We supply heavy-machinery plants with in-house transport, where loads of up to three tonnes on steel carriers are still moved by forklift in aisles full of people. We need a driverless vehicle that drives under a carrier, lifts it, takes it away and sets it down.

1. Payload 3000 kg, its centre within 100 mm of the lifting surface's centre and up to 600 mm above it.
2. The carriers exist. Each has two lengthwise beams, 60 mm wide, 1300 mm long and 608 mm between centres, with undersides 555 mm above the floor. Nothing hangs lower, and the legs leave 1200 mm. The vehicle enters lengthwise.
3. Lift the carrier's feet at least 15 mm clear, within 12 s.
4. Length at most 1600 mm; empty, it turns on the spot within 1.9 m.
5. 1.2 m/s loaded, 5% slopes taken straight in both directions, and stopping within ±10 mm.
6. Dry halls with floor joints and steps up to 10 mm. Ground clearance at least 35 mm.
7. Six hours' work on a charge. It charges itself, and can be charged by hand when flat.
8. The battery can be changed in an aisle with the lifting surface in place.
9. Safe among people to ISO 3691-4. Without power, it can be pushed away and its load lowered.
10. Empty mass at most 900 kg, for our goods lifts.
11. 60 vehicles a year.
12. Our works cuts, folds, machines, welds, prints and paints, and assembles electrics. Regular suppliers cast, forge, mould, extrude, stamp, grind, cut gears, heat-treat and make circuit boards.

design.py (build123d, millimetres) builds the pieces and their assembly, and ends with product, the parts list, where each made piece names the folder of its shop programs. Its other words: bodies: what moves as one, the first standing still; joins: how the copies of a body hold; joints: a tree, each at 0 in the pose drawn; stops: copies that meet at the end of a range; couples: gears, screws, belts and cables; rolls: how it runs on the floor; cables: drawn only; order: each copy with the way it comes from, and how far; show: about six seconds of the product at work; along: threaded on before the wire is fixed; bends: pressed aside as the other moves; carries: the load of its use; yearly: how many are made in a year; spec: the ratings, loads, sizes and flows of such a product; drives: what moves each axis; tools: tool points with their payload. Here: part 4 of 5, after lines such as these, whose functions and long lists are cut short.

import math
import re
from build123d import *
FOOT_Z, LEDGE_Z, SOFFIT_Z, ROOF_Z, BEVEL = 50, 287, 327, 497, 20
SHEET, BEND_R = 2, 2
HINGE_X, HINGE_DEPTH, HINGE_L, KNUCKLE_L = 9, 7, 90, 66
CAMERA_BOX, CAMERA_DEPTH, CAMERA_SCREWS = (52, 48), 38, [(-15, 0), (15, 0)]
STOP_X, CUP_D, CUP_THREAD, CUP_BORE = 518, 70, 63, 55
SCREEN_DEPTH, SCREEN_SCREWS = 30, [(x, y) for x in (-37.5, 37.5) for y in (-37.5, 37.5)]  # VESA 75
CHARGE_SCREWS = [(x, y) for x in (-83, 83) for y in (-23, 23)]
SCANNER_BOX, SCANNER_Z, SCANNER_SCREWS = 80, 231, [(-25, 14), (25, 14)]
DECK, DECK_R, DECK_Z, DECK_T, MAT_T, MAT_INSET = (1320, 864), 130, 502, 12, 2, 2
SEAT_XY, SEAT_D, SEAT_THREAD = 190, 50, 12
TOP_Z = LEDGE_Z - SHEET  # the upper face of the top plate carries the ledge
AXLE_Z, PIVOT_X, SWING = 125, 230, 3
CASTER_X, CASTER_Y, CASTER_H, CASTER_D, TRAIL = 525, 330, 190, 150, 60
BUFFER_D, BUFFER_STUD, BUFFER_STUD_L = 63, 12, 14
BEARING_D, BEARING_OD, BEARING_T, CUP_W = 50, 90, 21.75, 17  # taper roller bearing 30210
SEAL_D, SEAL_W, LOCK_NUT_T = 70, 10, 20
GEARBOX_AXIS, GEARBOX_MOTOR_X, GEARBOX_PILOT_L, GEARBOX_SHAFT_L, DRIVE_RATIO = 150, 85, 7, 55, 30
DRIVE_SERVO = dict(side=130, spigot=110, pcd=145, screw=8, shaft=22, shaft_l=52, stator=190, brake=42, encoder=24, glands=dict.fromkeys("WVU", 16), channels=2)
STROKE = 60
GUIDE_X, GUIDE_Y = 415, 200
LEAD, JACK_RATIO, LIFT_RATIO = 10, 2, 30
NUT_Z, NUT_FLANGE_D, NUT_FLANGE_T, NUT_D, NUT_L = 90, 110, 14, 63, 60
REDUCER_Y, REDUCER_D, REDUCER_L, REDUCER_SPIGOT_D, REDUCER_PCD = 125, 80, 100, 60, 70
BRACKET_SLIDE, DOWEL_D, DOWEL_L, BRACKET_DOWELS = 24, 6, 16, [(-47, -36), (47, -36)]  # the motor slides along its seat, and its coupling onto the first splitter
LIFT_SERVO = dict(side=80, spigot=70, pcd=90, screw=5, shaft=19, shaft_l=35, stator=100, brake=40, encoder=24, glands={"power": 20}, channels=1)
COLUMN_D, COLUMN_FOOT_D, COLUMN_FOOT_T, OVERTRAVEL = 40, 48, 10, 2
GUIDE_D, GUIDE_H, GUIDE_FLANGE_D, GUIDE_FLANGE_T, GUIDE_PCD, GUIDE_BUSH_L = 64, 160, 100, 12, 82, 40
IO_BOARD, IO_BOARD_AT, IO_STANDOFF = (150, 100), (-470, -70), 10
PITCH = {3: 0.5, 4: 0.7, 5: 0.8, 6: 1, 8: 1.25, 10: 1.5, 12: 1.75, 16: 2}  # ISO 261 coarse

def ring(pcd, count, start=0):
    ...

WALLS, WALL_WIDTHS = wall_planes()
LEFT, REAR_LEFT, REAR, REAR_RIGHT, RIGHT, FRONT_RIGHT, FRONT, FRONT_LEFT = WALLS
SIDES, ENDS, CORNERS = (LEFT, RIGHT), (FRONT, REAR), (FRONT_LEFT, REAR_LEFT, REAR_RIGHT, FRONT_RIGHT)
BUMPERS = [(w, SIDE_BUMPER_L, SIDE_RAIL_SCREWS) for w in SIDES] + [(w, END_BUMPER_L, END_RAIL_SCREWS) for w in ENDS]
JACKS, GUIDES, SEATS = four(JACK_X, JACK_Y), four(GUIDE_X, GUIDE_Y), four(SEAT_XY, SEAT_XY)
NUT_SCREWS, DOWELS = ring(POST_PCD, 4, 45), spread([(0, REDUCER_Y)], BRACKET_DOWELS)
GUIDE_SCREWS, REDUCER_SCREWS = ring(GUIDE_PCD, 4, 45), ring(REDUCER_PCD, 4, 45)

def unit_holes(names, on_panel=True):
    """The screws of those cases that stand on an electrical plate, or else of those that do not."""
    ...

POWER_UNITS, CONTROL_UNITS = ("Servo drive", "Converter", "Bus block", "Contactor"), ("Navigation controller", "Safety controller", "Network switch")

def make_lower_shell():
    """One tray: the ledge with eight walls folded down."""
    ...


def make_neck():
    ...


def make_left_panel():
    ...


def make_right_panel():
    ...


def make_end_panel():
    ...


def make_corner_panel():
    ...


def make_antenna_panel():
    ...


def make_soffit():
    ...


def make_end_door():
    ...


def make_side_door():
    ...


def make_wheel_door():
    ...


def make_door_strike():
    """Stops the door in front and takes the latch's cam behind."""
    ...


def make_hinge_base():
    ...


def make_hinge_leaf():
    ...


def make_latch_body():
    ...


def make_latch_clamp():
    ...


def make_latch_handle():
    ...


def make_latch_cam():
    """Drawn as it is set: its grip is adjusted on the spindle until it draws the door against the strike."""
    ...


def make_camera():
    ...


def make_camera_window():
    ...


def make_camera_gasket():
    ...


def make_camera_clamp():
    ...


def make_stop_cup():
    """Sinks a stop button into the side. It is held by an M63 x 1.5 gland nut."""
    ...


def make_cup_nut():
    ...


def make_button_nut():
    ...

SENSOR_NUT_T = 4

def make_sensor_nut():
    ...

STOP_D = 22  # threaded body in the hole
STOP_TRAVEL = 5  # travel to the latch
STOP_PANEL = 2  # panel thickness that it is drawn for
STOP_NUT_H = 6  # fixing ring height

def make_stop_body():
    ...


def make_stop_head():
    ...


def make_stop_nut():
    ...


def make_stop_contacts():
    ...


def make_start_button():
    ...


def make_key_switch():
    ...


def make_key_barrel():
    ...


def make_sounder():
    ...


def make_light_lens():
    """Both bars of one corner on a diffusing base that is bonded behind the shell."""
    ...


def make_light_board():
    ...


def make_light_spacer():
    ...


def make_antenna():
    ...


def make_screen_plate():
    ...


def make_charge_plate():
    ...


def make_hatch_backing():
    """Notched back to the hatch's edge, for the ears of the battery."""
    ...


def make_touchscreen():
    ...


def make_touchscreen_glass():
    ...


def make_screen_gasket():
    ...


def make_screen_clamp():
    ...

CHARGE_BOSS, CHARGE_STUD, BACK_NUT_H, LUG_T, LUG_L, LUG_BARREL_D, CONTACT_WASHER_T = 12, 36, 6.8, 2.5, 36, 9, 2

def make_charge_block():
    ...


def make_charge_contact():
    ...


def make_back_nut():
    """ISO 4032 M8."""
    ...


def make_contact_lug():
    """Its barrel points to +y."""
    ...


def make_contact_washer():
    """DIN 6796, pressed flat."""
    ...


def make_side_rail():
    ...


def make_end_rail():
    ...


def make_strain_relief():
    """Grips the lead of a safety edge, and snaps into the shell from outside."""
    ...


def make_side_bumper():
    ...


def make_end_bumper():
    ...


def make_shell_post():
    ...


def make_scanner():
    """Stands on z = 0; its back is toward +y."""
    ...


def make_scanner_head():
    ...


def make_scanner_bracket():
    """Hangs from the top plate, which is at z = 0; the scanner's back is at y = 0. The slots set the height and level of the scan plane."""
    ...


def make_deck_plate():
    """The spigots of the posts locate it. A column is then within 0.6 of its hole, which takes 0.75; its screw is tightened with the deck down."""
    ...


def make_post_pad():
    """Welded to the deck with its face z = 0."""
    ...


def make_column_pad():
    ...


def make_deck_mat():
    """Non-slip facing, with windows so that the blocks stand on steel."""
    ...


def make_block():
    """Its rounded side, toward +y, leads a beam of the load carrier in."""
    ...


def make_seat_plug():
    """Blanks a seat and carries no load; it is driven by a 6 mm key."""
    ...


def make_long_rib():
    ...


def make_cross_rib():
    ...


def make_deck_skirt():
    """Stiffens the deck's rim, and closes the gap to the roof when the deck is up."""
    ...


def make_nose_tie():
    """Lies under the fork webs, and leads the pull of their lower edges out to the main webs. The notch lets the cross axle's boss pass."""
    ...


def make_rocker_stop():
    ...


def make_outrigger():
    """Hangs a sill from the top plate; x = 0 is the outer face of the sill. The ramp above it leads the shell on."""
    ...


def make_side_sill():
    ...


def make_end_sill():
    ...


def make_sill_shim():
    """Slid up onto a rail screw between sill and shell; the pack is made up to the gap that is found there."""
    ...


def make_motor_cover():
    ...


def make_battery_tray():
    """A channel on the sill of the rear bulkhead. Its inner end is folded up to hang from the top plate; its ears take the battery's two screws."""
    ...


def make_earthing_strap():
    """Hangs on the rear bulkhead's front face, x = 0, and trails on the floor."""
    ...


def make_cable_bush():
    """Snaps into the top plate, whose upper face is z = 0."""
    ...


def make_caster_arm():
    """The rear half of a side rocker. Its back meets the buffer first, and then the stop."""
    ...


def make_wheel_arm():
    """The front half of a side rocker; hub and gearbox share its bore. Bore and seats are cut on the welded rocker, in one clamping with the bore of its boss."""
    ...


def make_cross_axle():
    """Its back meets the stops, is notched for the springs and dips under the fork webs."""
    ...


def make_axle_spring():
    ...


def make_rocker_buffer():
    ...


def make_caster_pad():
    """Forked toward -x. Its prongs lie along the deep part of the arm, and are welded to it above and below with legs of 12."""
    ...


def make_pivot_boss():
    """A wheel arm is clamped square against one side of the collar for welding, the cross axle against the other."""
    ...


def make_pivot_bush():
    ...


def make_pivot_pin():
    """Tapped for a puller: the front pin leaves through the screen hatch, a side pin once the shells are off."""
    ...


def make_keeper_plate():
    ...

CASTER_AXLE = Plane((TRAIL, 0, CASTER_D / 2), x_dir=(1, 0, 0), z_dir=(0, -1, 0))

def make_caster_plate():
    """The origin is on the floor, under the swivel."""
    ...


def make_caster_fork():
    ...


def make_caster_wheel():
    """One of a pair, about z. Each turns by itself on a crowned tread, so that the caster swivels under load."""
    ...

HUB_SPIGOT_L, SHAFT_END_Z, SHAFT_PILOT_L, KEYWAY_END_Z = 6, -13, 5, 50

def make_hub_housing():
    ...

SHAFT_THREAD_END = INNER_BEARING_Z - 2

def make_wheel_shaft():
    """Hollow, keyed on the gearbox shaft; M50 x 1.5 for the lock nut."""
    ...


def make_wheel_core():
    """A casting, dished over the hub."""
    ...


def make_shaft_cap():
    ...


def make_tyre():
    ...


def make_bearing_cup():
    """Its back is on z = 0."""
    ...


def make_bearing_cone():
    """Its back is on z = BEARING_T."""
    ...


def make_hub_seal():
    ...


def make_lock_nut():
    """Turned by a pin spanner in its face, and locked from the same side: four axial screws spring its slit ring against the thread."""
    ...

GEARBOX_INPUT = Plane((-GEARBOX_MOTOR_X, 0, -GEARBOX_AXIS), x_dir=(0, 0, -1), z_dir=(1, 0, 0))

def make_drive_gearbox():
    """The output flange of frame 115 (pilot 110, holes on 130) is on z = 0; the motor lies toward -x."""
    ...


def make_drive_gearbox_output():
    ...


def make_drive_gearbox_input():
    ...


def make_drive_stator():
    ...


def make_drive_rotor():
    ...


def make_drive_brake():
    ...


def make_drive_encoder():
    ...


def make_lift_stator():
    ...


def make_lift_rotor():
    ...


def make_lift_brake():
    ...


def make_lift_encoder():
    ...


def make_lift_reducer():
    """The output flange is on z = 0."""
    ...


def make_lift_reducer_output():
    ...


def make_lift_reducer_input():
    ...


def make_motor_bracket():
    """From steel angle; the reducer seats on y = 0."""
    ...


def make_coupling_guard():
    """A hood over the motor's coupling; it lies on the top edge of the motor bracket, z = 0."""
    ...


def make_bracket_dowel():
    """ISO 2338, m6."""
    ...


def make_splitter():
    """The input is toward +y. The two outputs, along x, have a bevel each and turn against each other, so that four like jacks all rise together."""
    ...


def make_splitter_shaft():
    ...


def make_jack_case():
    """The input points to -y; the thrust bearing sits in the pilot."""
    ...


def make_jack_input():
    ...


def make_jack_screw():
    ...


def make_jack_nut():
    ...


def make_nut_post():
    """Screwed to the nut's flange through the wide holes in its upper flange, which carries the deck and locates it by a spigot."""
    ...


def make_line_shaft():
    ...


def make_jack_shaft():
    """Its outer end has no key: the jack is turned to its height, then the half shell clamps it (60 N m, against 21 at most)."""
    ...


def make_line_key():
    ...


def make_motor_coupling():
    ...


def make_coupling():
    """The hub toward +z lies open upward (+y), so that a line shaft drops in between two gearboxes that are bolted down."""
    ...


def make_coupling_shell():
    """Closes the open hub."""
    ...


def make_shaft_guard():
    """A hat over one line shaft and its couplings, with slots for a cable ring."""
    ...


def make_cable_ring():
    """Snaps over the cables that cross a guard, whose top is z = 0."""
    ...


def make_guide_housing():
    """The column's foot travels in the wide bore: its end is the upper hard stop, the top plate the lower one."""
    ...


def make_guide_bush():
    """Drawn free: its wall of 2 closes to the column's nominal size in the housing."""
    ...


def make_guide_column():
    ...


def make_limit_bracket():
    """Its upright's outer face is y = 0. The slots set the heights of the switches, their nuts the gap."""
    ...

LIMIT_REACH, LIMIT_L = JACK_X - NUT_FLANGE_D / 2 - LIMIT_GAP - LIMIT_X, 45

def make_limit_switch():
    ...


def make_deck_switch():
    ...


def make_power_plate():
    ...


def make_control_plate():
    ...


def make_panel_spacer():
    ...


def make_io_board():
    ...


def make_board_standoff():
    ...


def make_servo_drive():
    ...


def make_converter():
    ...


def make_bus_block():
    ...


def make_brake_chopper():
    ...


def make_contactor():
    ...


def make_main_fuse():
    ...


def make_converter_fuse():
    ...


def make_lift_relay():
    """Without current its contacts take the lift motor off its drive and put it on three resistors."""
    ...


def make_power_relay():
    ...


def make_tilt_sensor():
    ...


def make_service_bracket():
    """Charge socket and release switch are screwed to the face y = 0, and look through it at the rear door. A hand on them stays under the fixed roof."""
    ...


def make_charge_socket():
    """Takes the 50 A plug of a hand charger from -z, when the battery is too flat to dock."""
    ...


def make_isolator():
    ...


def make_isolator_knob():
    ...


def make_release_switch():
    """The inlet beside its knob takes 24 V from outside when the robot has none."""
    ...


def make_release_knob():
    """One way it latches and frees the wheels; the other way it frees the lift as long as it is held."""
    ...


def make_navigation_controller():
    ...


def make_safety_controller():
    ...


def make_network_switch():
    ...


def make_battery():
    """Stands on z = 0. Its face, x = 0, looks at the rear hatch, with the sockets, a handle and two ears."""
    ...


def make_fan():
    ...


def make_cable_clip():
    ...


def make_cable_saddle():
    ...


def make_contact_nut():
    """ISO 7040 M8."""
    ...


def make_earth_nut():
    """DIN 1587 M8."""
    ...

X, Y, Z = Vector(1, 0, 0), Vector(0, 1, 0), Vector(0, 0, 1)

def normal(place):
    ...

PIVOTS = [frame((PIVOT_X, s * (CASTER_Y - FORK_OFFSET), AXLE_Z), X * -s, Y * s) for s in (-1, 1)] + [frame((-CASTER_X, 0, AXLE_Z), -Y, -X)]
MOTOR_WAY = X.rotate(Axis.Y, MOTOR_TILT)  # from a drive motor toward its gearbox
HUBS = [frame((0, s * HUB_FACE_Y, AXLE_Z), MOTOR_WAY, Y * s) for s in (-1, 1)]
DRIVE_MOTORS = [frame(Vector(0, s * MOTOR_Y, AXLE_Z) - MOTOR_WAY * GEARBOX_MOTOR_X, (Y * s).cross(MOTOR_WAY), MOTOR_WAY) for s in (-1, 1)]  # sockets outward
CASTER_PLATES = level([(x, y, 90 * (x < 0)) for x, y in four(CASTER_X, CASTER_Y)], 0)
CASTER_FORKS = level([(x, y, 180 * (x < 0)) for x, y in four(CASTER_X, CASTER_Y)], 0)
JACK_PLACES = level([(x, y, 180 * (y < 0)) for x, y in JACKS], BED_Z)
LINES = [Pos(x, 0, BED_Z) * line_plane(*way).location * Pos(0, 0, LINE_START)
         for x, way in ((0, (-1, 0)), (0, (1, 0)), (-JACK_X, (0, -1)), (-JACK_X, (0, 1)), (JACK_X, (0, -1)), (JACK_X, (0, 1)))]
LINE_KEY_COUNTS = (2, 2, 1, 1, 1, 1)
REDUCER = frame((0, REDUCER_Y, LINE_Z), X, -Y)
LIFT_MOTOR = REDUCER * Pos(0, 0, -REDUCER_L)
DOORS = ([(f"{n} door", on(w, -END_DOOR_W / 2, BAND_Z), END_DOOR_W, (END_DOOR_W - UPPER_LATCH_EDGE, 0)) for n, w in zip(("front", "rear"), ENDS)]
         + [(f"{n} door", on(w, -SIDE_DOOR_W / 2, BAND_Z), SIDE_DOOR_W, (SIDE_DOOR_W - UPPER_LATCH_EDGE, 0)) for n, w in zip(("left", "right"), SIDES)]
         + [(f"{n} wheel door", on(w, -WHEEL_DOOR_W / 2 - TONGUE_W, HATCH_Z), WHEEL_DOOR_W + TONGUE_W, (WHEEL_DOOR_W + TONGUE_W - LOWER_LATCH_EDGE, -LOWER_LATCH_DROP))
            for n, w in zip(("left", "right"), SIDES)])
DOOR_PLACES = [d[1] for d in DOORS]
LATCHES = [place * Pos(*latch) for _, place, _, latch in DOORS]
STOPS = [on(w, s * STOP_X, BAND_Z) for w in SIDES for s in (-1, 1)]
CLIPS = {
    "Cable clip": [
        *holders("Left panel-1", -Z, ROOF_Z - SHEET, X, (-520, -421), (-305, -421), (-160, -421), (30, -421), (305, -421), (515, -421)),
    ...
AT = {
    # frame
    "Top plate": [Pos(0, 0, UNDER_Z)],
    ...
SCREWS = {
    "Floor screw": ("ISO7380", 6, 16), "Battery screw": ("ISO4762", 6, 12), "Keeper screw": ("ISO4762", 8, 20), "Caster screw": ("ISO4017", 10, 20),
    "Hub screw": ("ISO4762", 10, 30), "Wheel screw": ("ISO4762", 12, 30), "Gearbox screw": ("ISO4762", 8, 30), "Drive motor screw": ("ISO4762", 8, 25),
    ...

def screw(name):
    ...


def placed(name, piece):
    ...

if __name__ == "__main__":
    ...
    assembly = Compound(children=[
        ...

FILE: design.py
        *placed("Nose tie", make_nose_tie()),  # Nose tie
        *placed("Rocker stop", make_rocker_stop()),  # Rocker stop
        *placed("Outrigger", make_outrigger()),  # Outrigger
        *placed("Side sill", make_side_sill()),  # Side sill
        *placed("End sill", make_end_sill()),  # End sill
        *placed("Motor cover", make_motor_cover()),  # Motor cover
        *placed("Battery tray", make_battery_tray()),  # Battery tray
        *placed("Floor screw", screw("Floor screw")),  # Floor screw
        *placed("Cable bush", make_cable_bush()),  # Cable bush
        *placed("Earthing strap", make_earthing_strap()),  # Earthing strap
        *placed("Strap screw", screw("Strap screw")),  # Strap screw
        *placed("Caster arm", make_caster_arm()),  # Caster arm
        *placed("Wheel arm", make_wheel_arm()),  # Wheel arm
        *placed("Cross axle", make_cross_axle()),  # Cross axle
        *placed("Axle spring", make_axle_spring()),  # Axle spring
        *placed("Rocker buffer", make_rocker_buffer()),  # Rocker buffer
        *placed("Pivot boss", make_pivot_boss()),  # Pivot boss
        *placed("Pivot bush", make_pivot_bush()),  # Pivot bush
        *placed("Pivot pin", make_pivot_pin()),  # Pivot pin
        *placed("Keeper plate", make_keeper_plate()),  # Keeper plate
        *placed("Keeper screw", screw("Keeper screw")),  # Keeper screw
        *placed("Caster pad", make_caster_pad()),  # Caster pad
        *placed("Caster plate", make_caster_plate()),  # Caster plate
        *placed("Caster fork", make_caster_fork()),  # Caster fork
        *placed("Caster wheel", make_caster_wheel()),  # Caster wheel
        *placed("Caster screw", screw("Caster screw")),  # Caster screw
        *placed("Hub housing", make_hub_housing()),  # Hub housing
        *placed("Hub screw", screw("Hub screw")),  # Hub screw
        *placed("Bearing cup", make_bearing_cup()),  # Bearing cup
        *placed("Bearing cone", make_bearing_cone()),  # Bearing cone
        *placed("Hub seal", make_hub_seal()),  # Hub seal
        *placed("Wheel shaft", make_wheel_shaft()),  # Wheel shaft
        *placed("Lock nut", make_lock_nut()),  # Lock nut
        *placed("Wheel core", make_wheel_core()),  # Wheel core
        *placed("Tyre", make_tyre()),  # Tyre
        *placed("Shaft cap", make_shaft_cap()),  # Shaft cap
        *placed("Wheel screw", screw("Wheel screw")),  # Wheel screw
        *placed("Drive gearbox", make_drive_gearbox()),  # Drive gearbox
        *placed("Drive gearbox output", make_drive_gearbox_output()),  # Drive gearbox output
        *placed("Drive gearbox input", make_drive_gearbox_input()),  # Drive gearbox input
        *placed("Gearbox screw", screw("Gearbox screw")),  # Gearbox screw
        *placed("Drive stator", make_drive_stator()),  # Drive stator
        *placed("Drive rotor", make_drive_rotor()),  # Drive rotor
        *placed("Drive brake", make_drive_brake()),  # Drive brake
        *placed("Drive encoder", make_drive_encoder()),  # Drive encoder
        *placed("Drive motor screw", screw("Drive motor screw")),  # Drive motor screw
        *placed("Lift stator", make_lift_stator()),  # Lift stator
        *placed("Lift rotor", make_lift_rotor()),  # Lift rotor
        *placed("Lift brake", make_lift_brake()),  # Lift brake
        *placed("Lift encoder", make_lift_encoder()),  # Lift encoder
        *placed("Lift motor screw", screw("Lift motor screw")),  # Lift motor screw
        *placed("Lift reducer", make_lift_reducer()),  # Lift reducer
        *placed("Lift reducer output", make_lift_reducer_output()),  # Lift reducer output
        *placed("Lift reducer input", make_lift_reducer_input()),  # Lift reducer input
        *placed("Reducer screw", screw("Reducer screw")),  # Reducer screw
        *placed("Motor bracket", make_motor_bracket()),  # Motor bracket
        *placed("Bracket screw", screw("Bracket screw")),  # Bracket screw
        *placed("Bracket dowel", make_bracket_dowel()),  # Bracket dowel
        *placed("Splitter", make_splitter()),  # Splitter
        *placed("Splitter shaft", make_splitter_shaft()),  # Splitter shaft
        *placed("Splitter screw", screw("Splitter screw")),  # Splitter screw
        *placed("Line shaft", make_line_shaft()),  # Line shaft
        *placed("Jack shaft", make_jack_shaft()),  # Jack shaft
        *placed("Line key", make_line_key()),  # Line key
        *placed("Coupling", make_coupling()),  # Coupling
        *placed("Coupling shell", make_coupling_shell()),  # Coupling shell
        *placed("Motor coupling", make_motor_coupling()),  # Motor coupling
        *placed("Shaft guard", make_shaft_guard()),  # Shaft guard
        *placed("Coupling guard", make_coupling_guard()),  # Coupling guard
        *placed("Cable ring", make_cable_ring()),  # Cable ring
        *placed("Guard screw", screw("Guard screw")),  # Guard screw
        *placed("Jack case", make_jack_case()),  # Jack case
        *placed("Jack input", make_jack_input()),  # Jack input
        *placed("Jack screw", make_jack_screw()),  # Jack screw
        *placed("Jack nut", make_jack_nut()),  # Jack nut
        *placed("Jack bolt", screw("Jack bolt")),  # Jack bolt
        *placed("Nut post", make_nut_post()),  # Nut post
        *placed("Nut screw", screw("Nut screw")),  # Nut screw
        *placed("Post screw", screw("Post screw")),  # Post screw
        *placed("Guide housing", make_guide_housing()),  # Guide housing
        *placed("Guide bush", make_guide_bush()),  # Guide bush
        *placed("Guide column", make_guide_column()),  # Guide column
        *placed("Guide screw", screw("Guide screw")),  # Guide screw
        *placed("Column screw", screw("Column screw")),  # Column screw
        *placed("Limit bracket", make_limit_bracket()),  # Limit bracket
        *placed("Limit bracket screw", screw("Limit bracket screw")),  # Limit bracket screw
        *placed("Limit switch", make_limit_switch()),  # Limit switch
        *placed("Deck switch", make_deck_switch()),  # Deck switch
        *placed("Sensor nut", make_sensor_nut()),  # Sensor nut
        *placed("Deck plate", make_deck_plate()),  # Deck plate
        *placed("Post pad", make_post_pad()),  # Post pad
        *placed("Column pad", make_column_pad()),  # Column pad
        *placed("Long rib", make_long_rib()),  # Long rib
        *placed("Cross rib", make_cross_rib()),  # Cross rib
        *placed("Deck skirt", make_deck_skirt()),  # Deck skirt
        *placed("Deck mat", make_deck_mat()),  # Deck mat
        *placed("Block", make_block()),  # Block
        *placed("Block screw", screw("Block screw")),  # Block screw
        *placed("Seat plug", make_seat_plug()),  # Seat plug
        *placed("Lower shell", make_lower_shell()),  # Lower shell
        *placed("Neck", make_neck()),  # Neck
        *placed("Left panel", make_left_panel()),  # Left panel
        *placed("Right panel", make_right_panel()),  # Right panel
        *placed("End panel", make_end_panel()),  # End panel
        *placed("Corner panel", make_corner_panel()),  # Corner panel
        *placed("Antenna panel", make_antenna_panel()),  # Antenna panel
        *placed("Soffit", make_soffit()),  # Soffit
        *placed("Shell post", make_shell_post()),  # Shell post
        *placed("Shell screw", screw("Shell screw")),  # Shell screw
        *placed("End door", make_end_door()),  # End door
        *placed("Side door", make_side_door()),  # Side door
        *placed("Wheel door", make_wheel_door()),  # Wheel door
        *placed("Hinge base", make_hinge_base()),  # Hinge base
        *placed("Hinge leaf", make_hinge_leaf()),  # Hinge leaf
        *placed("Door strike", make_door_strike()),  # Door strike
        *placed("Latch body", make_latch_body()),  # Latch body
        *placed("Latch clamp", make_latch_clamp()),  # Latch clamp
        *placed("Latch handle", make_latch_handle()),  # Latch handle
        *placed("Latch cam", make_latch_cam()),  # Latch cam
        *placed("Camera", make_camera()),  # Camera
        *placed("Camera window", make_camera_window()),  # Camera window
        *placed("Camera gasket", make_camera_gasket()),  # Camera gasket
        *placed("Camera clamp", make_camera_clamp()),  # Camera clamp
        *placed("Camera screw", screw("Camera screw")),  # Camera screw
        *placed("Stop cup", make_stop_cup()),  # Stop cup
        *placed("Cup nut", make_cup_nut()),  # Cup nut
        *placed("Stop body", make_stop_body()),  # Stop body
        *placed("Stop head", make_stop_head()),  # Stop head
        *placed("Stop nut", make_stop_nut()),  # Stop nut
        *placed("Stop contacts", make_stop_contacts()),  # Stop contacts
        *placed("Start button", make_start_button()),  # Start button
        *placed("Key switch", make_key_switch()),  # Key switch
        *placed("Key barrel", make_key_barrel()),  # Key barrel
        *placed("Sounder", make_sounder()),  # Sounder
        *placed("Button nut", make_button_nut()),  # Button nut
        *placed("Light lens", make_light_lens()),  # Light lens
        *placed("Light spacer", make_light_spacer()),  # Light spacer
        *placed("Light board", make_light_board()),  # Light board
        *placed("Light screw", screw("Light screw")),  # Light screw
        *placed("Antenna", make_antenna()),  # Antenna
        *placed("Earth screw", screw("Earth screw")),  # Earth screw
        *placed("Earth nut", make_earth_nut()),  # Earth nut
        *placed("Bond screw", screw("Bond screw")),  # Bond screw
        *placed("Hatch backing", make_hatch_backing()),  # Hatch backing
        *placed("Hatch screw", screw("Hatch screw")),  # Hatch screw
        *placed("Screen plate", make_screen_plate()),  # Screen plate
        *placed("Touchscreen", make_touchscreen()),  # Touchscreen
        *placed("Touchscreen glass", make_touchscreen_glass()),  # Touchscreen glass
        *placed("Screen gasket", make_screen_gasket()),  # Screen gasket
        *placed("Screen clamp", make_screen_clamp()),  # Screen clamp
        *placed("Screen screw", screw("Screen screw")),  # Screen screw
        *placed("Charge plate", make_charge_plate()),  # Charge plate
        *placed("Charge block", make_charge_block()),  # Charge block
        *placed("Charge contact", make_charge_contact()),  # Charge contact
        *placed("Back nut", make_back_nut()),  # Back nut
        *placed("Contact lug", make_contact_lug()),  # Contact lug
        *placed("Contact washer", make_contact_washer()),  # Contact washer
        *placed("Contact nut", make_contact_nut()),  # Contact nut
        *placed("Charge block screw", screw("Charge block screw")),  # Charge block screw
        *placed("Side rail", make_side_rail()),  # Side rail
        *placed("End rail", make_end_rail()),  # End rail
        *placed("Sill shim", make_sill_shim()),  # Sill shim
        *placed("Rail screw", screw("Rail screw")),  # Rail screw
        *placed("Side bumper", make_side_bumper()),  # Side bumper
        *placed("End bumper", make_end_bumper()),  # End bumper
        *placed("Strain relief", make_strain_relief()),  # Strain relief
        *placed("Scanner", make_scanner()),  # Scanner
        *placed("Scanner head", make_scanner_head()),  # Scanner head
        *placed("Scanner bracket", make_scanner_bracket()),  # Scanner bracket
        *placed("Scanner screw", screw("Scanner screw")),  # Scanner screw
        *placed("Scanner bracket screw", screw("Scanner bracket screw")),  # Scanner bracket screw
        *placed("Battery", make_battery()),  # Battery
        *placed("Battery screw", screw("Battery screw")),  # Battery screw
        *placed("Power plate", make_power_plate()),  # Power plate
        *placed("Control plate", make_control_plate()),  # Control plate
        *placed("Panel spacer", make_panel_spacer()),  # Panel spacer
        *placed("Panel screw", screw("Panel screw")),  # Panel screw
        *placed("Servo drive", make_servo_drive()),  # Servo drive
        *placed("Converter", make_converter()),  # Converter
        *placed("Bus block", make_bus_block()),  # Bus block
        *placed("Brake chopper", make_brake_chopper()),  # Brake chopper
        *placed("Lift relay", make_lift_relay()),  # Lift relay
        *placed("Power relay", make_power_relay()),  # Power relay
        *placed("Tilt sensor", make_tilt_sensor()),  # Tilt sensor
        *placed("Service bracket", make_service_bracket()),  # Service bracket
        *placed("Service screw", screw("Service screw")),  # Service screw
        *placed("Release switch", make_release_switch()),  # Release switch
        *placed("Release knob", make_release_knob()),  # Release knob
        *placed("Contactor", make_contactor()),  # Contactor
        *placed("Main fuse", make_main_fuse()),  # Main fuse
        *placed("Converter fuse", make_converter_fuse()),  # Converter fuse
        *placed("Charge socket", make_charge_socket()),  # Charge socket
        *placed("Isolator", make_isolator()),  # Isolator
        *placed("Navigation controller", make_navigation_controller()),  # Navigation controller
        *placed("Safety controller", make_safety_controller()),  # Safety controller
        *placed("Network switch", make_network_switch()),  # Network switch
        *placed("Isolator knob", make_isolator_knob()),  # Isolator knob
        *placed("Unit screw", screw("Unit screw")),  # Unit screw
        *placed("Board standoff", make_board_standoff()),  # Board standoff
        *placed("IO board", make_io_board()),  # IO board
        *placed("Board screw", screw("Board screw")),  # Board screw
        *placed("Fan", make_fan()),  # Fan
        *placed("Fan screw", screw("Fan screw")),  # Fan screw
        *placed("Cable clip", make_cable_clip()),  # Cable clip
        *placed("Cable saddle", make_cable_saddle()),  # Cable saddle
    ])

# ======================================================================== product
def n(name, *numbers):
    """Copies of a piece by number; all of them if none is given."""
    return [f"{name}-{k}" for k in numbers or range(1, len(AT[name]) + 1)]


def share(name, k, of):
    """The k-th of so many equal shares of a piece's copies."""
    count = len(AT[name]) // of
    return n(name)[(k - 1) * count:k * count]


def kth(k, *names):
    return [f"{name}-{k}" for name in names]


def xyz(v):
    return [round(c, 4) for c in v]


def made(name, material, finish, **more):
    return {name: {"folder": name.lower().replace(" ", "_"), "material": material, "finish": finish, **more}}


def thread(d, start, end, male=False, pitch=None, at=((0, 0),), plane=Plane.XY):
    return [{"male": male, "d": d, "pitch": pitch or PITCH[d], "from": xyz(plane.from_local_coords((x, y, start))), "to": xyz(plane.from_local_coords((x, y, end)))} for x, y in at]


def unit(title, parts):
    """The parts of one bought unit. name: (material, finish, grams[, threads])."""
    return {name: {"bought": title, "material": p[0], "finish": p[1], "grams": p[2], **({"threads": p[3]} if len(p) > 3 else {})} for name, p in parts.items()}


S355, S235, DC01, C45, CRMO, GALV = "structural steel S355", "mild steel S235", "steel DC01", "steel C45", "alloy steel 42CrMo4", "galvanised steel DX51D"
ALU, IRON, NYLON = "aluminium 6061-T6", "cast iron", "PA6"
BLUE, GREY, BLACK, ZINC, STEEL, BLACKED = "#4a7cc0 paint", "dark grey paint", "black plastic", "zinc steel", "bright steel", "blackened steel"
BUTTON_THREAD, BUFFER_THREAD = thread(22, 0, -14, True, 1.5), thread(BUFFER_STUD, 0, BUFFER_STUD_L, True)
SWITCH_THREAD = thread(12, LIMIT_REACH, LIMIT_REACH - LIMIT_L, True, 1)

PIECES = {}
for name in ("Top plate", "Web", "Bulkhead", "Rear bulkhead", "Gusset", "Cheek", "Fork tie", "Fork web", "Nose tie", "Rocker stop", "Outrigger", "Side sill", "End sill",
             "Caster arm", "Wheel arm", "Cross axle", "Caster pad", "Pivot boss"):
    PIECES |= made(name, S355, GREY)
for name in ("Lower shell", "Neck", "Left panel", "Right panel", "End panel", "Corner panel", "Antenna panel", "Soffit", "End door", "Side door", "Wheel door", "Screen plate", "Charge plate", "Hatch backing"):
    PIECES |= made(name, DC01, BLUE)
for name in ("Motor cover", "Keeper plate", "Motor bracket", "Limit bracket", "Scanner bracket", "Camera clamp", "Screen clamp"):
    PIECES |= made(name, S235, ZINC)
for name in ("Hub housing", "Line shaft", "Jack shaft", "Guide housing", "Block"):
    PIECES |= made(name, C45, BLACKED)
for name in ("Long rib", "Cross rib", "Deck skirt", "Post pad", "Column pad"):
    PIECES |= made(name, S355, ZINC)

for entry in (
    made("Deck plate", S355, ZINC, threads=thread(SEAT_THREAD, DECK_T, 0, at=SEATS)),
    made("Door strike", S235, BLUE),
    made("Service bracket", S235, BLUE),
    made("Battery tray", S235, GREY),
    made("Nut post", C45, BLACKED),
    made("Wheel core", "ductile iron", GREY),
    made("Deck mat", "rubber EPDM", "#38383a rubber"),
    made("Seat plug", "free-cutting steel 11SMnPb30", BLACKED, threads=thread(SEAT_THREAD, -DECK_T, -3, True)),
    made("Pivot pin", CRMO, "ground steel"),
    made("Wheel shaft", CRMO, STEEL, threads=thread(BEARING_D, SHAFT_END_Z, SHAFT_THREAD_END, True, 1.5)),
    made("Guide column", C45, "chrome"),
    made("Stop cup", "acetal (POM)", "#d8c020 plastic", threads=thread(CUP_THREAD, -14, -SHEET - 0.5, True, 1.5)),
    made("Light lens", "acrylic", "#00d8ff plastic"),
    made("Side rail", "aluminium 6063-T6", "aluminium"),
    made("End rail", "aluminium 6063-T6", "aluminium"),
    made("Shaft guard", GALV, ZINC),
    made("Coupling guard", GALV, ZINC),
    made("Power plate", ALU, "aluminium"),
    made("Control plate", ALU, "aluminium"),
    made("IO board", "FR4", "green plastic"),
    made("Light board", "FR4", "white plastic"),
    {name: {"bought": f"{standard} M{d}x{length}", "finish": BLACKED} for name, (standard, d, length) in SCREWS.items()},
    unit("low head cap screw DIN 7984 M12 x 35", {"Column screw": ("bolt steel 23MnB4", BLACKED, 40, thread(12, 0, -35, True))}),
    {"Earth nut": {"bought": "DIN1587 M8", "finish": BLACKED}, "Contact nut": {"bought": "ISO7040 M8"}, "Back nut": {"bought": "ISO4032 M8", "material": "brass C360", "finish": "brass"},
     "Bracket dowel": {"bought": f"ISO2338 {DOWEL_D}x{DOWEL_L}"}},
    unit("tubular cable lug 16 mm2, M8", {"Contact lug": ("copper", "tin-plated copper", 12)}),
    unit("conical spring washer DIN 6796, 8.4 x 18 x 2", {"Contact washer": ("spring steel", ZINC, 3)}),
    unit("pack of slotted shims 20 x 16, 0.5 each, for M5", {"Sill shim": ("stainless steel 304", STEEL, 6)}),
    unit("flanged bronze bush ISO 4379 40 x 44 x 40, self-lubricating with graphite pockets", {"Pivot bush": ("phosphor bronze", "bronze", 100)}),
    unit("polyurethane compression spring 63 x 45, 90 Shore A, 2 kN/mm, steel end plates, stud M12", {"Axle spring": ("polyurethane rubber", "#c87828 rubber", 310, BUFFER_THREAD)}),
    unit("polyurethane buffer 63 x 20, 90 Shore A, 6 kN/mm, steel end plates, stud M12", {"Rocker buffer": ("polyurethane rubber", "#c87828 rubber", 210, BUFFER_THREAD)}),
    unit("twin-wheel swivel castor 150 x 45, offset 60, crowned polyurethane on iron, sealed bearings, plate 135 x 110, 1300 kg", {
        "Caster plate": (S235, ZINC, 1500), "Caster fork": (S235, ZINC, 2300), "Caster wheel": (IRON, "#3a3a3a plastic", 3100)}),
    unit("taper roller bearing 30210, 50 x 90 x 21.75", {"Bearing cup": ("bearing steel 100Cr6", "ground steel", 178), "Bearing cone": ("bearing steel 100Cr6", "ground steel", 362)}),
    unit("rotary shaft seal 70 x 90 x 10, type A, nbr", {"Hub seal": ("rubber NBR", "black rubber", 55)}),
    unit("sealing cap 40 x 7, nbr", {"Shaft cap": ("rubber NBR", "black rubber", 5)}),
    unit("precision bearing nut M50 x 1.5, 70 x 20, with face holes and four axial locking screws", {"Lock nut": (C45, STEEL, 270, thread(BEARING_D, 0, LOCK_NUT_T, pitch=1.5))}),
    unit("cast polyurethane tread 250 x 100, 93 Shore A, 1400 kg", {"Tyre": ("polyurethane", "#3a3a3a plastic", 1730)}),
    unit("right-angle planetary gearbox, frame 115, 30:1, 310 N m, 550 N m peak", {
        "Drive gearbox": (ALU, "black paint", 9500, thread(8, 0, 18, at=ring(DRIVE_SERVO["pcd"], 4, 45), plane=GEARBOX_INPUT)),
        "Drive gearbox output": (CRMO, STEEL, 2700), "Drive gearbox input": (CRMO, STEEL, 500)}),
    unit("servo motor 48 V 3 kW 3000 rpm, 9.5 N m, 19 N m peak, frame 130, IP65, with 8 N m spring brake 24 V and two-channel safety encoder", {
        "Drive stator": (ALU, "black paint", 7000), "Drive rotor": (C45, STEEL, 3900), "Drive brake": (S235, GREY, 1700), "Drive encoder": (ALU, "red paint", 250)}),
    unit("servo motor 48 V 750 W 3000 rpm, frame 80, IP65, with 3.2 N m spring brake 24 V and absolute encoder", {
        "Lift stator": (ALU, "black paint", 1700), "Lift rotor": (C45, STEEL, 900), "Lift brake": (S235, GREY, 700), "Lift encoder": (ALU, "red paint", 120)}),
    unit("planetary gearbox, frame 80, 30:1, 110 N m", {
        "Lift reducer": (ALU, "aluminium", 2000, thread(6, 0, -15, at=REDUCER_SCREWS) + thread(5, -REDUCER_L, 15 - REDUCER_L, at=ring(LIFT_SERVO["pcd"], 4, 45))),
        "Lift reducer output": (CRMO, STEEL, 470), "Lift reducer input": (CRMO, STEEL, 280)}),
    unit("spiral bevel gearbox 1:1, size 90, T type with counter-rotating outputs, 20 mm shafts, 135 N m", {"Splitter": (IRON, "grey paint", 4600), "Splitter shaft": (CRMO, STEEL, 250)}),
    unit("ball screw jack 20 kN, screw 40 x 10, with 2:1 bevel gearbox and thrust bearing", {
        "Jack case": (IRON, "grey paint", 5600), "Jack input": (CRMO, STEEL, 400), "Jack screw": ("bearing steel 100Cr6", "ground steel", 2700),
        "Jack nut": ("bearing steel 100Cr6", "ground steel", 1550, thread(8, NUT_Z + NUT_FLANGE_T, NUT_Z, at=NUT_SCREWS))}),
    unit("jaw coupling 50 x 60 with one clamp hub and one half-shell hub, bores 20, 60 N m", {"Coupling": (ALU, "aluminium", 210), "Coupling shell": (ALU, "aluminium", 55)}),
    unit("jaw coupling 65 x 60 with keyed clamp hubs, bores 20, 160 N m", {"Motor coupling": (ALU, "aluminium", 470)}),
    unit("parallel key DIN6885 A 6 x 6 x 18, steel C45", {"Line key": (C45, STEEL, 4.7)}),
    unit("wrapped composite bush 40 x 44 x 40", {"Guide bush": ("mild steel strip with sintered bronze and PTFE lining", "tin-plated steel", 79)}),
    unit("inductive proximity switch M12, 24 V, 4 mm", {"Limit switch": ("brass C360", "nickel", 25, SWITCH_THREAD)}),
    unit("inductive safety sensor M12, PL d, two tested outputs, 24 V, 4 mm", {"Deck switch": ("brass C360", "nickel", 30, SWITCH_THREAD)}),
    unit("hex lock nut M12x1", {"Sensor nut": ("brass C360", "nickel", 4, thread(12, 0, SENSOR_NUT_T, pitch=1))}),
    unit("hex lock nut M22x1.5", {"Button nut": ("brass C360", "nickel", 5, thread(22, 0, 3, pitch=1.5))}),
    unit("gland lock nut M63x1.5", {"Cup nut": (NYLON, "grey plastic", 11, thread(CUP_THREAD, 0, 7, pitch=1.5))}),
    unit("snap bushing for a 70 mm hole", {"Cable bush": (NYLON, BLACK, 12)}),
    unit("strain relief bushing, hole 8, round cord 4, panel to 2.5", {"Strain relief": (NYLON, BLACK, 0.5)}),
    unit("snap-in cable ring 100 x 50", {"Cable ring": (NYLON, BLACK, 9)}),
    unit("self-adhesive cable clip, opening 16 x 11", {"Cable clip": (NYLON, "white plastic", 0.8)}),
    unit("self-adhesive wire saddle, opening 30 x 28", {"Cable saddle": (NYLON, "white plastic", 1.7)}),
    unit("antistatic strap 25 x 3, conductive rubber with eyelet", {"Earthing strap": ("rubber NR", "black rubber", 8)}),
    unit("hexagon standoff M6 x 40, male and female", {"Shell post": (S235, ZINC, 44, thread(6, 0, -12, True) + thread(6, SOFFIT_Z - LEDGE_Z, SOFFIT_Z - LEDGE_Z - 15))}),
    unit("hexagon standoff M3 x 10, male and female", {"Board standoff": ("brass C360", "brass", 2, thread(3, 0, -6, True) + thread(3, IO_STANDOFF, IO_STANDOFF - 7))}),
    unit("spacer sleeve 6.4 x 14 x 5", {"Panel spacer": (ALU, "aluminium", 1.6)}),
    unit("spacer sleeve 4.3 x 9 x 6", {"Light spacer": (NYLON, "white plastic", 0.3)}),
    unit("concealed weld-on cabinet hinge 90 mm, opens 90 degrees", {"Hinge base": (S235, BLUE, 150), "Hinge leaf": (S235, BLUE, 60)}),
    unit("flat swing-handle cam latch 30 x 92, keyed, quarter turn with detents, adjustable grip", {
        "Latch body": ("zinc", "#16243c paint", 110), "Latch clamp": (S235, ZINC, 30), "Latch handle": ("zinc", "black paint", 35), "Latch cam": (S235, ZINC, 28)}),
    unit("depth camera, USB 5 V 2.5 W", {
        "Camera": (ALU, "black paint", 150, thread(4, -CAMERA_DEPTH, 10 - CAMERA_DEPTH, at=CAMERA_SCREWS)), "Camera window": ("glass", "#8a8a8a plastic", 7), "Camera gasket": ("foam", "black rubber", 0.3)}),
    unit("emergency stop button 22 mm, 40 mm fluted head, twist release, 2 NC", {
        "Stop body": (NYLON, BLACK, 14, thread(STOP_D, -13, -0.5, True, 1.5)), "Stop head": (NYLON, "#c80a0a plastic", 14),
        "Stop nut": (NYLON, "grey plastic", 4, thread(STOP_D, -STOP_PANEL - STOP_NUT_H, -STOP_PANEL, pitch=1.5)), "Stop contacts": (NYLON, "grey plastic", 28)}),
    unit("illuminated push button 22 mm, 60 V, 2 NO", {"Start button": ("PC", "#00b030 plastic", 25, BUTTON_THREAD)}),
    unit("key switch 22 mm, 2 positions, 60 V, 2 NO", {"Key switch": ("zinc", "black paint", 50, BUTTON_THREAD), "Key barrel": ("brass C360", "nickel", 18)}),
    unit("panel sounder 22 mm, 24 V 0.5 W", {"Sounder": ("ABS", BLACK, 20, BUTTON_THREAD)}),
    unit("Wi-Fi antenna, M12 stud mount", {"Antenna": ("ASA", "dark grey plastic", 40, thread(12, 0, -8, True, 1))}),
    unit("touchscreen panel 7 inch, 24 V 10 W", {
        "Touchscreen": ("ABS", "#5c5c5c plastic", 480, thread(4, -SCREEN_DEPTH, 10 - SCREEN_DEPTH, at=SCREEN_SCREWS)), "Touchscreen glass": ("glass", "#dcecf8 plastic", 50),
        "Screen gasket": ("foam", "black rubber", 2)}),
    unit("charging contact plate, 2 poles, 60 V 60 A", {
        "Charge block": ("PA6-GF30 V0", BLACK, 210, thread(5, 0, 12, at=CHARGE_SCREWS)), "Charge contact": ("copper", "copper", 135, thread(8, 0, -CHARGE_STUD, True))}),
    unit("safety edge 25 x 28, 1190 long, rubber with switch strip, 24 V", {"Side bumper": ("rubber EPDM", "#3c3c3c rubber", 520)}),
    unit("safety edge 25 x 28, 790 long, rubber with switch strip, 24 V", {"End bumper": ("rubber EPDM", "#3c3c3c rubber", 350)}),
    unit("safety laser scanner 270 degrees, 24 V 6 W", {
        "Scanner": (ALU, "dark grey paint", 650, thread(5, -SCANNER_BOX / 2, 10 - SCANNER_BOX / 2, at=SCANNER_SCREWS, plane=Plane.XZ)), "Scanner head": ("PC", BLACK, 150)}),
    unit("lithium iron phosphate battery 48 V 100 Ah, 200 A peak, slide-in case, with fuse, protection board and thermistors", {"Battery": (S235, "#2e6e4a paint", 42000)}),
    unit("servo drive 48 V 80 A, 160 A peak, covered M6 power studs, 24 V logic supply, CANopen, safe stop 1 and safe torque off", {"Servo drive": (ALU, "black paint", 1100)}),
    unit("braking chopper 58 V 80 A with 0.75 ohm resistor, 5 kJ a stop, and thermal cut-out", {"Brake chopper": (ALU, "aluminium", 950)}),
    unit("enclosed two-pole selector switch 24 V 4 A, tow - 0 - lower, spring return from lower, with monitoring contact and 24 V inlet", {"Release switch": ("PC V0", "grey plastic", 220), "Release knob": (NYLON, BLACK, 12)}),
    unit("dynamic brake relay, three changeover contacts 30 A, coil 24 V 2 W, mirror contacts, three resistors 0.47 ohm, 3 kJ a stop", {"Lift relay": (ALU, "aluminium", 380)}),
    unit("power hold relay 48 V 20 A, with key, start and shutdown lines, 60 s off delay", {"Power relay": ("PA6-GF30 V0", BLACK, 160)}),
    unit("safety tilt sensor, two axes, PL d, 24 V 1 W", {"Tilt sensor": (ALU, "yellow paint", 150)}),
    unit("DC converter 48 V to 24 V 350 W", {"Converter": (ALU, "aluminium", 800)}),
    unit("two-pole distribution block 200 A, covered, with branch fuses", {"Bus block": ("PA6-GF30 V0", "grey plastic", 520)}),
    unit("DC contactor 200 A, coil 24 V 4 W, with precharge and mirror contact", {"Contactor": ("PA6-GF30 V0", BLACK, 430)}),
    unit("three-way fuse box 58 V, covered, with fuses of 150 A, 80 A and 40 A", {"Main fuse": ("PA6-GF30 V0", BLACK, 240)}),
    unit("fuse holder 58 V, covered, with 15 A fuse", {"Converter fuse": ("PA6-GF30 V0", BLACK, 50)}),
    unit("two-pole battery connector 50 A, finger-safe, on its mount", {"Charge socket": ("PC V0", "blue plastic", 110)}),
    unit("battery isolator switch 48 V 250 A", {"Isolator": ("PA6-GF30 V0", BLACK, 340), "Isolator knob": (NYLON, "red plastic", 20)}),
    unit("navigation controller with inertial sensor, 24 V 30 W", {"Navigation controller": (ALU, "aluminium", 1100)}),
    unit("safety controller PL d with two-axis speed monitor, relay outputs and Ethernet, 24 V 9 W", {"Safety controller": ("PC-ABS V0", "yellow plastic", 380)}),
    unit("Ethernet switch with Wi-Fi client, 24 V 6 W", {"Network switch": (ALU, "grey paint", 350)}),
    unit("fan 80 x 25 with finger guard, 24 V 2 W", {"Fan": ("PBT-GF30 V0", BLACK, 90)}),
):
    PIECES |= entry

# ---- bodies and joints
DOOR_SKINS = n("End door") + n("Side door") + n("Wheel door")
ARMS, ARM_BODIES = n("Caster arm") + n("Cross axle"), ("left rocker", "right rocker", "cross axle")
ARM_CASTERS = ((3,), (4,), (1, 2))
CORNER_NAMES = ("front left", "front right", "rear left", "rear right")
BODIES, JOINTS, STOPS_AT, COUPLES, JOINS = {"frame": []}, [], [], [], []


def joint(name, kind, parent, point, axis, copies, **more):
    BODIES[name] = copies
    JOINTS.append({"name": name, "type": kind, "on": parent, "moves": name, "at": xyz(point), "axis": xyz(axis), **more})


def geared(follows, drive, ratio, between):
    COUPLES.append({"follows": follows, "drive": drive, "ratio": ratio, "between": between, "unit": True})


for k, (name, pivot, casters) in enumerate(zip(ARM_BODIES, PIVOTS, ARM_CASTERS), 1):
    copies = [ARMS[k - 1], f"Pivot boss-{k}", *share("Pivot bush", k, 3)] + [c for j in casters for c in kth(j, "Caster pad", "Caster plate") + share("Caster screw", j, 4)]
    if k < 3:
        copies += kth(k, "Wheel arm", "Hub housing", "Hub seal", "Drive gearbox", "Drive stator", "Drive brake", "Drive encoder")
        copies += [c for piece in ("Hub screw", "Bearing cup", "Gearbox screw", "Drive motor screw") for c in share(piece, k, 2)]
    joint(name, "hinge", "frame", pivot.position, Y if k < 3 else -X, copies, range=[-SWING, SWING], holds_by="load")  # the floor sets it
    STOPS_AT += [{"joint": name, "at": s * SWING, "between": [arm, block]}
                 for s, arm, block in zip((1, -1), (f"Wheel arm-{k}" if k < 3 else ARMS[2], ARMS[k - 1]), share("Rocker stop", k, 3))]
    for j in casters:
        corner = CORNER_NAMES[j - 1]
        joint(f"{corner} swivel", "hinge", name, CASTER_FORKS[j - 1].position + Z * CASTER_H, Z, n("Caster fork", j))
        for twin, wheel in enumerate(share("Caster wheel", j, 4), 1):
            joint(f"{corner} caster {twin}", "hinge", f"{corner} swivel", (CASTER_FORKS[j - 1] * CASTER_AXLE.location).position, Y, [wheel])
for k, side in enumerate(("left", "right"), 1):
    joint(f"{side} wheel", "hinge", f"{side} rocker", HUBS[k - 1].position, Y,
          kth(k, "Wheel shaft", "Lock nut", "Shaft cap", "Wheel core", "Tyre", "Drive gearbox output") + share("Bearing cone", k, 2) + share("Wheel screw", k, 2))
    joint(f"{side} rotor", "hinge", f"{side} rocker", DRIVE_MOTORS[k - 1].position, MOTOR_WAY, kth(k, "Drive rotor", "Drive gearbox input"))
    geared(f"{side} rotor", f"{side} wheel", DRIVE_RATIO * (1 if k == 1 else -1), kth(k, "Drive gearbox input", "Drive gearbox output"))

joint("lift", "slide", "frame", (GUIDE_X, GUIDE_Y, TOP_Z + GUIDE_H), Z,
      [c for piece in ("Deck plate", "Post pad", "Column pad", "Long rib", "Cross rib", "Deck skirt", "Deck mat", "Block", "Block screw", "Seat plug", "Nut post", "Nut screw", "Post screw", "Jack nut", "Guide column", "Column screw") for c in n(piece)],
      range=[-OVERTRAVEL, STROKE + OVERTRAVEL])  # from hard stop to hard stop; it works from 0 to STROKE
STOPS_AT += [{"joint": "lift", "at": -OVERTRAVEL, "between": ["Guide column-1", "Top plate-1"]},
             {"joint": "lift", "at": STROKE + OVERTRAVEL, "between": ["Guide column-1", "Guide housing-1"]}]

# each line shaft: its name, and the stubs that it couples, from the motor's side outward; its axis points the same way
STUB, JACK_INPUT = n("Splitter shaft"), n("Jack input")
LINE_ENDS = [("front line", STUB[1], STUB[3]), ("rear line", STUB[2], STUB[6])] + [(f"{c} line", STUB[k], j) for c, k, j in zip(CORNER_NAMES, (5, 4, 7, 8), JACK_INPUT)]
SHAFTS = n("Line shaft") + n("Jack shaft")
SHAFT_KEYS = [n("Line key")[sum(LINE_KEY_COUNTS[:k]):][:count] for k, count in enumerate(LINE_KEY_COUNTS)]
for k, ((name, *stubs), line) in enumerate(zip(LINE_ENDS, LINES), 1):
    joint(name, "hinge", "frame", line.position, normal(line), [SHAFTS[k - 1]] + SHAFT_KEYS[k - 1] + share("Coupling", k, 6) + share("Coupling shell", k, 6) + stubs)
joint("reducer shaft", "hinge", "frame", REDUCER.position, Y, ["Lift reducer output-1", "Motor coupling-1", STUB[0]])
joint("lift rotor", "hinge", "frame", LIFT_MOTOR.position, Y, ["Lift rotor-1", "Lift reducer input-1"])
for k, (corner, place) in enumerate(zip(CORNER_NAMES, JACK_PLACES), 1):
    joint(f"{corner} screw", "hinge", "frame", place.position, Z, n("Jack screw", k))
    geared(f"{corner} screw", "lift", -360 / LEAD, kth(k, "Jack screw", "Jack nut"))
    geared(f"{corner} line", f"{corner} screw", JACK_RATIO, kth(k, "Jack input", "Jack screw"))
geared("front line", "front left line", 1, [STUB[3], STUB[5]])
geared("rear line", "rear left line", 1, [STUB[6], STUB[7]])
geared("reducer shaft", "front line", -1, [STUB[0], STUB[1]])
geared("lift rotor", "reducer shaft", LIFT_RATIO, kth(1, "Lift reducer input", "Lift reducer output"))

for k, (name, place, _, _) in enumerate(DOORS, 1):
    latch = name.replace("door", "latch")
    camera = kth(k, "Camera", "Camera window", "Camera gasket", "Camera clamp") + share("Camera screw", k, 4) if k < 5 else []
    joint(name, "hinge", "frame", (place * Pos(HINGE_X, 0, -HINGE_DEPTH)).position, -Z, [DOOR_SKINS[k - 1], *kth(k, "Hinge leaf", "Latch body", "Latch clamp"), *camera],
          range=[0, 90], after={latch: 90}, holds_by="hand")
    joint(latch, "hinge", name, LATCHES[k - 1].position, normal(place), kth(k, "Latch handle", "Latch cam"), range=[0, 90], holds_by=kth(k, "Latch handle", "Latch body"))
    STOPS_AT += [{"joint": name, "at": 0, "between": [DOOR_SKINS[k - 1], f"Door strike-{k}"]}, {"joint": name, "at": 90, "between": [DOOR_SKINS[k - 1], f"Hinge base-{k}"]}]  # open: bears a light push only
for k, place in enumerate(STOPS, 1):
    joint(f"stop button {k}", "slide", "frame", place.position, -normal(place), n("Stop head", k), range=[0, STOP_TRAVEL], holds_by=kth(k, "Stop head", "Stop body"))
joint("isolator", "hinge", "frame", AT["Isolator knob"][0].position, Z, n("Isolator knob"), range=[0, 90], holds_by=kth(1, "Isolator knob", "Isolator"))
joint("brake release", "hinge", "frame", AT["Release knob"][0].position, X, n("Release knob"), range=[-45, 45], holds_by=kth(1, "Release knob", "Release switch"))


# ---- joins. Frame, arms and deck: MAG fillets. Shells, hinges, strikes and backings: TIG stitches.
def join(how, these, those):
    JOINS.extend([a, b, how] for a in these for b in those)


FRAME_PLATES = ("Web", "Bulkhead", "Rear bulkhead", "Battery tray", "Gusset", "Cheek", "Fork tie", "Fork web", "Rocker stop", "Outrigger")
join("weld", n("Top plate"), [c for piece in FRAME_PLATES for c in n(piece)])
join("weld", n("Web"), n("Bulkhead") + n("Rear bulkhead"))
for k in (1, 2):
    join("weld", n("Web", k), kth(k, "Gusset", "Fork tie"))
    join("weld", n("Cheek", k), n("Fork tie", k))
join("weld", n("Fork web"), n("Bulkhead") + n("Cheek", 3, 4) + n("Nose tie"))
join("weld", n("Bulkhead"), n("Nose tie"))
join("weld", n("Rear bulkhead"), n("Battery tray"))
join("press", n("Top plate"), n("Bracket dowel"))
for k, tube in enumerate(n("Side sill") + n("End sill"), 1):
    join("weld", [tube], share("Outrigger", k, 4))
for k, casters in enumerate(ARM_CASTERS, 1):
    join("weld", [ARMS[k - 1]], n("Pivot boss", k) + n("Caster pad", *casters))
    join("press", n("Pivot boss", k), share("Pivot bush", k, 3))
for k in (1, 2):
    join("weld", n("Wheel arm", k), n("Pivot boss", k))
    join("press", n("Hub housing", k), share("Bearing cup", k, 2) + n("Hub seal", k))
    join("press", n("Wheel shaft", k), share("Bearing cone", k, 2) + n("Shaft cap", k))
    join("glue", n("Tyre", k), n("Wheel core", k))  # a wheel maker casts the tread on the blasted and primed rim, and turns it true
    join("snap", n("Side rail", k), n("Side bumper", k))
    join("snap", n("End rail", k), n("End bumper", k))
for k, (_, *stubs) in enumerate(LINE_ENDS, 1):
    for coupling, stub in zip(share("Coupling", k, 6), stubs):
        join("clamp", [coupling], [stub, SHAFTS[k - 1]])
    join("snap", n("Shaft guard", k), n("Cable ring", k))
join("clamp", n("Motor coupling"), ["Lift reducer output-1", STUB[0]])
for k in range(1, 5):
    join("press", n("Guide housing", k), share("Guide bush", k, 4))
join("weld", n("Deck plate"), n("Post pad") + n("Column pad") + n("Long rib") + n("Cross rib") + n("Deck skirt"))
join("weld", n("Long rib"), n("Cross rib"))
join("glue", n("Deck plate"), n("Deck mat"))
join("glue", n("Touchscreen"), n("Touchscreen glass"))
join("snap", n("Top plate"), n("Cable bush"))
join("snap", n("Lower shell"), n("Strain relief"))
for name, rows in CLIPS.items():
    for clip, (host, *_) in zip(n(name), rows):
        join("glue", [host], [clip])
        next((copies for copies in BODIES.values() if host in copies), []).append(clip)
join("weld", n("Lower shell"), n("Neck") + n("Hatch backing") + n("Hinge base", 5, 6) + n("Door strike", 5, 6))
PANELS = ["Left panel-1", "Antenna panel-1", "End panel-2", "Corner panel-2", "Right panel-1", "Corner panel-3", "End panel-1", "Corner panel-1"]  # as WALLS
for k, panel in enumerate(PANELS):
    join("weld", [panel], ["Soffit-1", PANELS[k - 1]])
join("weld", n("Soffit"), n("Service bracket"))
for k, (wall, corner) in enumerate(zip(ENDS + SIDES, CORNERS), 1):
    join("weld", [PANELS[WALLS.index(wall)]], kth(k, "Hinge base", "Door strike"))
    join("glue", [PANELS[WALLS.index(corner)]], n("Light lens", k))
for skin, leaf in zip(DOOR_SKINS, n("Hinge leaf")):
    join("weld", [skin], [leaf])


# ---- order of assembly
def put(copies, way=None, travel=40):
    copies = [copies] if isinstance(copies, str) else copies
    return {"put": copies} if way is None else {"put": copies, "from": xyz(way), "travel": travel}


def put_inside(copies, outward):
    """Into a shell through its open middle, then outward against a wall."""
    return {"put": [copies] if isinstance(copies, str) else copies, "path": [xyz(outward * -200), [0, 0, 300]]}


def group(name, *steps):
    return {"group": name, "steps": list(steps)}


def hub_steps(k):
    out, (inner, outer) = normal(HUBS[k - 1]), (2 * k - 1, 2 * k)
    return [group(f"hub {k}", put(n("Hub housing", k)), put(kth(outer, "Bearing cup", "Bearing cone"), out, 60), put(n("Hub seal", k), out), put(n("Wheel shaft", k), out, 110),
                  put(kth(inner, "Bearing cup", "Bearing cone"), -out, 60), put(n("Lock nut", k), -out), put(n("Shaft cap", k), out, 15)),
            group(f"wheel {k}", put(n("Wheel core", k)), put(n("Tyre", k), out, 110))]


def arm_steps(k):
    out, casters = normal(PIVOTS[k - 1]), ARM_CASTERS[k - 1]
    steps = [put(ARMS[k - 1]), put(n("Pivot boss", k), -out, 70), put(n("Caster pad", *casters), -Z, 80)] + [put(f"Wheel arm-{k}", -out)] * (k < 3)
    steps += [put(n("Pivot bush", 2 * k - 1), out), put(n("Pivot bush", 2 * k), -out)]
    if k < 3:
        steps += [put(kth(k, "Drive gearbox", "Drive gearbox output", "Drive gearbox input"), -out, 80), put(share("Gearbox screw", k, 2), -out),
                  put(f"@hub {k}", out, 70), put(share("Hub screw", k, 2), out), put(kth(k, "Drive stator", "Drive rotor", "Drive brake", "Drive encoder"), -MOTOR_WAY, 60), put(share("Drive motor screw", k, 2), -MOTOR_WAY),
                  put(f"@wheel {k}", out, 100), put(share("Wheel screw", k, 2), out)]
    for j in casters:
        steps += [put(kth(j, "Caster plate", "Caster fork") + share("Caster wheel", j, 4), -Z)]
        for bolt, place in zip(share("Caster screw", j, 4), AT["Caster screw"][4 * j - 4:]):  # in from the side, over the wheels
            steps.append({"put": [bolt], "path": [[0, 0, -22], [0, math.copysign(60, (place.position - CASTER_PLATES[j - 1].position).Y), 0]]})
    return [group(ARM_BODIES[k - 1], *steps), put(f"@{ARM_BODIES[k - 1]}", -Z, 200), put(n("Pivot pin", k), out, 170),
            {"put": n("Keeper plate", k), "path": [[0, 0, 10], xyz(out * 30)]}, put(share("Keeper screw", k, 3), out, 25)]


def splitter(k):
    return n("Splitter", k) + share("Splitter shaft", k, 3)


def lift_steps():
    """Each gearbox and each guide goes into its own pilot bore and is bolted down; the shafts drop in between. Before the last half shell of a jack is tightened,
    its screw is turned until the post, with its holes square, is level with the guide columns on their lower stops."""
    steps = [put(splitter(k), Z) for k in (1, 2, 3)] + [put(kth(k, "Jack case", "Jack input", "Jack screw", "Jack nut"), Z) for k in range(1, 5)]
    steps += [put(n("Jack bolt") + n("Splitter screw"), Z, 30), put(n("Nut post"), Z, 130), put(n("Nut screw"), Z, 150)]
    steps += [group("lift motor", put(n("Motor bracket")), put(kth(1, "Lift reducer", "Lift reducer output", "Lift reducer input"), Y, 50), put(n("Reducer screw"), -Y, 20),
                    put(kth(1, "Lift stator", "Lift rotor", "Lift brake", "Lift encoder"), Y), put(n("Lift motor screw"), Y, 25), put(n("Motor coupling"), -Y, 70)),
              {"put": ["@lift motor"], "path": [[0, BRACKET_SLIDE, 0], [0, 0, 100]]}, put(n("Bracket dowel") + n("Bracket screw"), Z, 30)]
    for k in range(1, 5):
        steps += [group(f"guide {k}", put(n("Guide housing", k)), put(n("Guide bush", 2 * k - 1), Z, 90), put(n("Guide bush", 2 * k), Z, 50), put(n("Guide column", k), -Z, 220)), put(f"@guide {k}", Z)]
    steps.append(put(n("Guide screw"), Z, 30))
    for k, line in enumerate(LINES, 1):
        steps += [{"put": [coupling], "path": [xyz(normal(line) * way * 25), [0, 0, 100]]} for coupling, way in zip(share("Coupling", k, 6), (1, -1))]
        steps += [group(f"line {k}", put(SHAFTS[k - 1]), put(SHAFT_KEYS[k - 1], Z, 10)), put(f"@line {k}", Z)]
    steps += [put(n("Coupling shell"), Z), put(n("Shaft guard") + n("Coupling guard"), Z, 90), put(n("Guard screw") + n("Cable ring"), Z, 15), *clip_steps("Coupling guard-1")]
    for k, (name, way) in enumerate((("Limit switch", X), ("Deck switch", -X)), 1):
        nuts = n("Sensor nut")[4 * k - 4:4 * k]
        steps += [group(f"switches {k}", put(n("Limit bracket", k)), put(n(name), way), put(nuts[::2], way, 30), put(nuts[1::2], -way, 30)), put(f"@switches {k}", Z)]
    return steps + [put(n("Limit bracket screw"), Z, 20)]


def electric_steps():
    screws, power, control = n("Unit screw"), len(unit_holes(POWER_UNITS)), len(unit_holes(POWER_UNITS + CONTROL_UNITS))
    return [group("power", put(n("Power plate")), put(n("Servo drive") + n("Converter") + n("Bus block") + n("Contactor", 1, 2), Z), put(screws[:power], Z, 12)),
            group("control", put(n("Control plate")), put([c for piece in CONTROL_UNITS for c in n(piece)] + n("Board standoff"), Z), put(screws[power:control], Z, 12),
                  put(n("IO board"), Z), put(n("Board screw"), Z, 10)),
            put(n("Panel spacer"), Z), put("@power", Z), put("@control", Z), put(n("Panel screw"), Z, 25),
            put(kth(1, "Isolator", "Isolator knob"), Z),
            put(kth(1, "Main fuse", "Converter fuse", "Power relay", "Lift relay", "Tilt sensor", "Brake chopper") + n("Contactor", 3) + n("Fan"), Z), put(screws[control:] + n("Fan screw"), Z)]


def door_groups(*numbers):
    return [group(DOORS[k - 1][0], put(DOOR_SKINS[k - 1]), put(kth(k, "Hinge base", "Hinge leaf"), -normal(DOOR_PLACES[k - 1]), 30)) for k in numbers]


def door_steps(*numbers, brackets=()):
    """Hinges, strikes and brackets are welded in before the powder coat; latches and cameras follow it."""
    welded, fitted = [], []
    for k in numbers:
        out = normal(DOOR_PLACES[k - 1])
        welded += [put_inside(f"@{DOORS[k - 1][0]}", out), put_inside(n("Door strike", k), out)]
        fitted += [put(kth(k, "Latch body", "Latch handle"), out, 30), put_inside(n("Latch clamp", k), out), put_inside(n("Latch cam", k), out)]
        if k < 5:
            fitted += [put(kth(k, "Camera", "Camera window", "Camera gasket"), out, 45), put_inside(n("Camera clamp", k), out), put_inside(share("Camera screw", k, 4), out)]
    return [*welded, *brackets, *fitted]


def lower_shell_steps():
    corner = REAR_LEFT.z_dir
    steps = door_groups(5, 6) + [
        group("lower shell", put(n("Lower shell")), put(n("Neck", 1), Z), put(n("Neck", 2), Z), put(n("Hatch backing", 1, 2), X, 20), put(n("Hatch backing", 3, 4), -X, 20),
              *door_steps(5, 6), *clip_steps("Lower shell-1", *n("Neck"))),
        put("@lower shell", Z, 460), put(n("Shell post"), Z, 20), {"put": n("Earth screw"), "path": [xyz(corner * -15), [0, 0, -80]]}, put(n("Earth nut"), corner, 20),
        put(n("Battery"), X, 650), put(n("Battery screw"), X, 150),
        group("screen", put(n("Screen plate")), put(kth(1, "Touchscreen", "Touchscreen glass", "Screen gasket"), -X, 50), put(n("Screen clamp"), X, 50), put(n("Screen screw"), X, 15)),
        group("charger", put(n("Charge plate")), put(n("Charge block"), X), put(n("Charge contact"), X), put(n("Back nut") + n("Charge block screw"), -X, 30),
              *[put(n(piece), -X, 30) for piece in ("Contact lug", "Contact washer", "Contact nut")], put(n("Sounder"), X, 45), put("Button nut-3", -X, 45))]
    for k, (name, way) in enumerate((("screen", -X), ("charger", X)), 1):
        steps += [put(f"@{name}", way, 50), put(share("Hatch screw", k, 2), way, 15)]
    steps.append(put(n("Sill shim"), -Z, 25))
    screws = iter(n("Rail screw"))
    for rail, edge, relief, (wall, _, places) in zip(n("Side rail") + n("End rail"), n("Side bumper") + n("End bumper"), n("Strain relief"), BUMPERS):
        steps += [put(rail, wall.z_dir, 20), put([next(screws) for _ in places] + [relief], wall.z_dir, 20), put(edge, wall.z_dir, 20)]
    return steps


def upper_shell_steps():
    steps = [put(n("Soffit"))] + [put(panel, wall.z_dir, 100) for panel, wall in zip(PANELS, WALLS)] + door_steps(1, 2, 3, 4, brackets=[put_inside(n("Service bracket"), X)])
    steps += [put_inside(copies, X) for copies in (n("Charge socket"), kth(1, "Release switch", "Release knob"), n("Service screw"))]
    steps += [put(n("Antenna"), REAR_LEFT.z_dir, 20), put_inside(n("Sensor nut")[-1], REAR_LEFT.z_dir)]
    for k, wall in enumerate(CORNERS, 1):
        steps += [put_inside(share(piece, k, 4), wall.z_dir) for piece in ("Light lens", "Light spacer", "Light board", "Light screw")]
    for k, place in enumerate(STOPS, 1):
        out = normal(place)
        steps += [put(n("Stop cup", k), out, 45), put_inside(n("Cup nut", k), out), put(kth(k, "Stop body", "Stop head"), out, 60), put_inside(n("Stop nut", k), out), put_inside(n("Stop contacts", k), out)]
    steps += [put(n("Start button"), -Y, 45), put(kth(1, "Key switch", "Key barrel"), -Y, 45), put_inside(n("Button nut", 1, 2), -Y)]
    return door_groups(1, 2, 3, 4) + [group("upper shell", *steps), put("@upper shell", Z, 200), put(n("Shell screw"), Z, 20)]
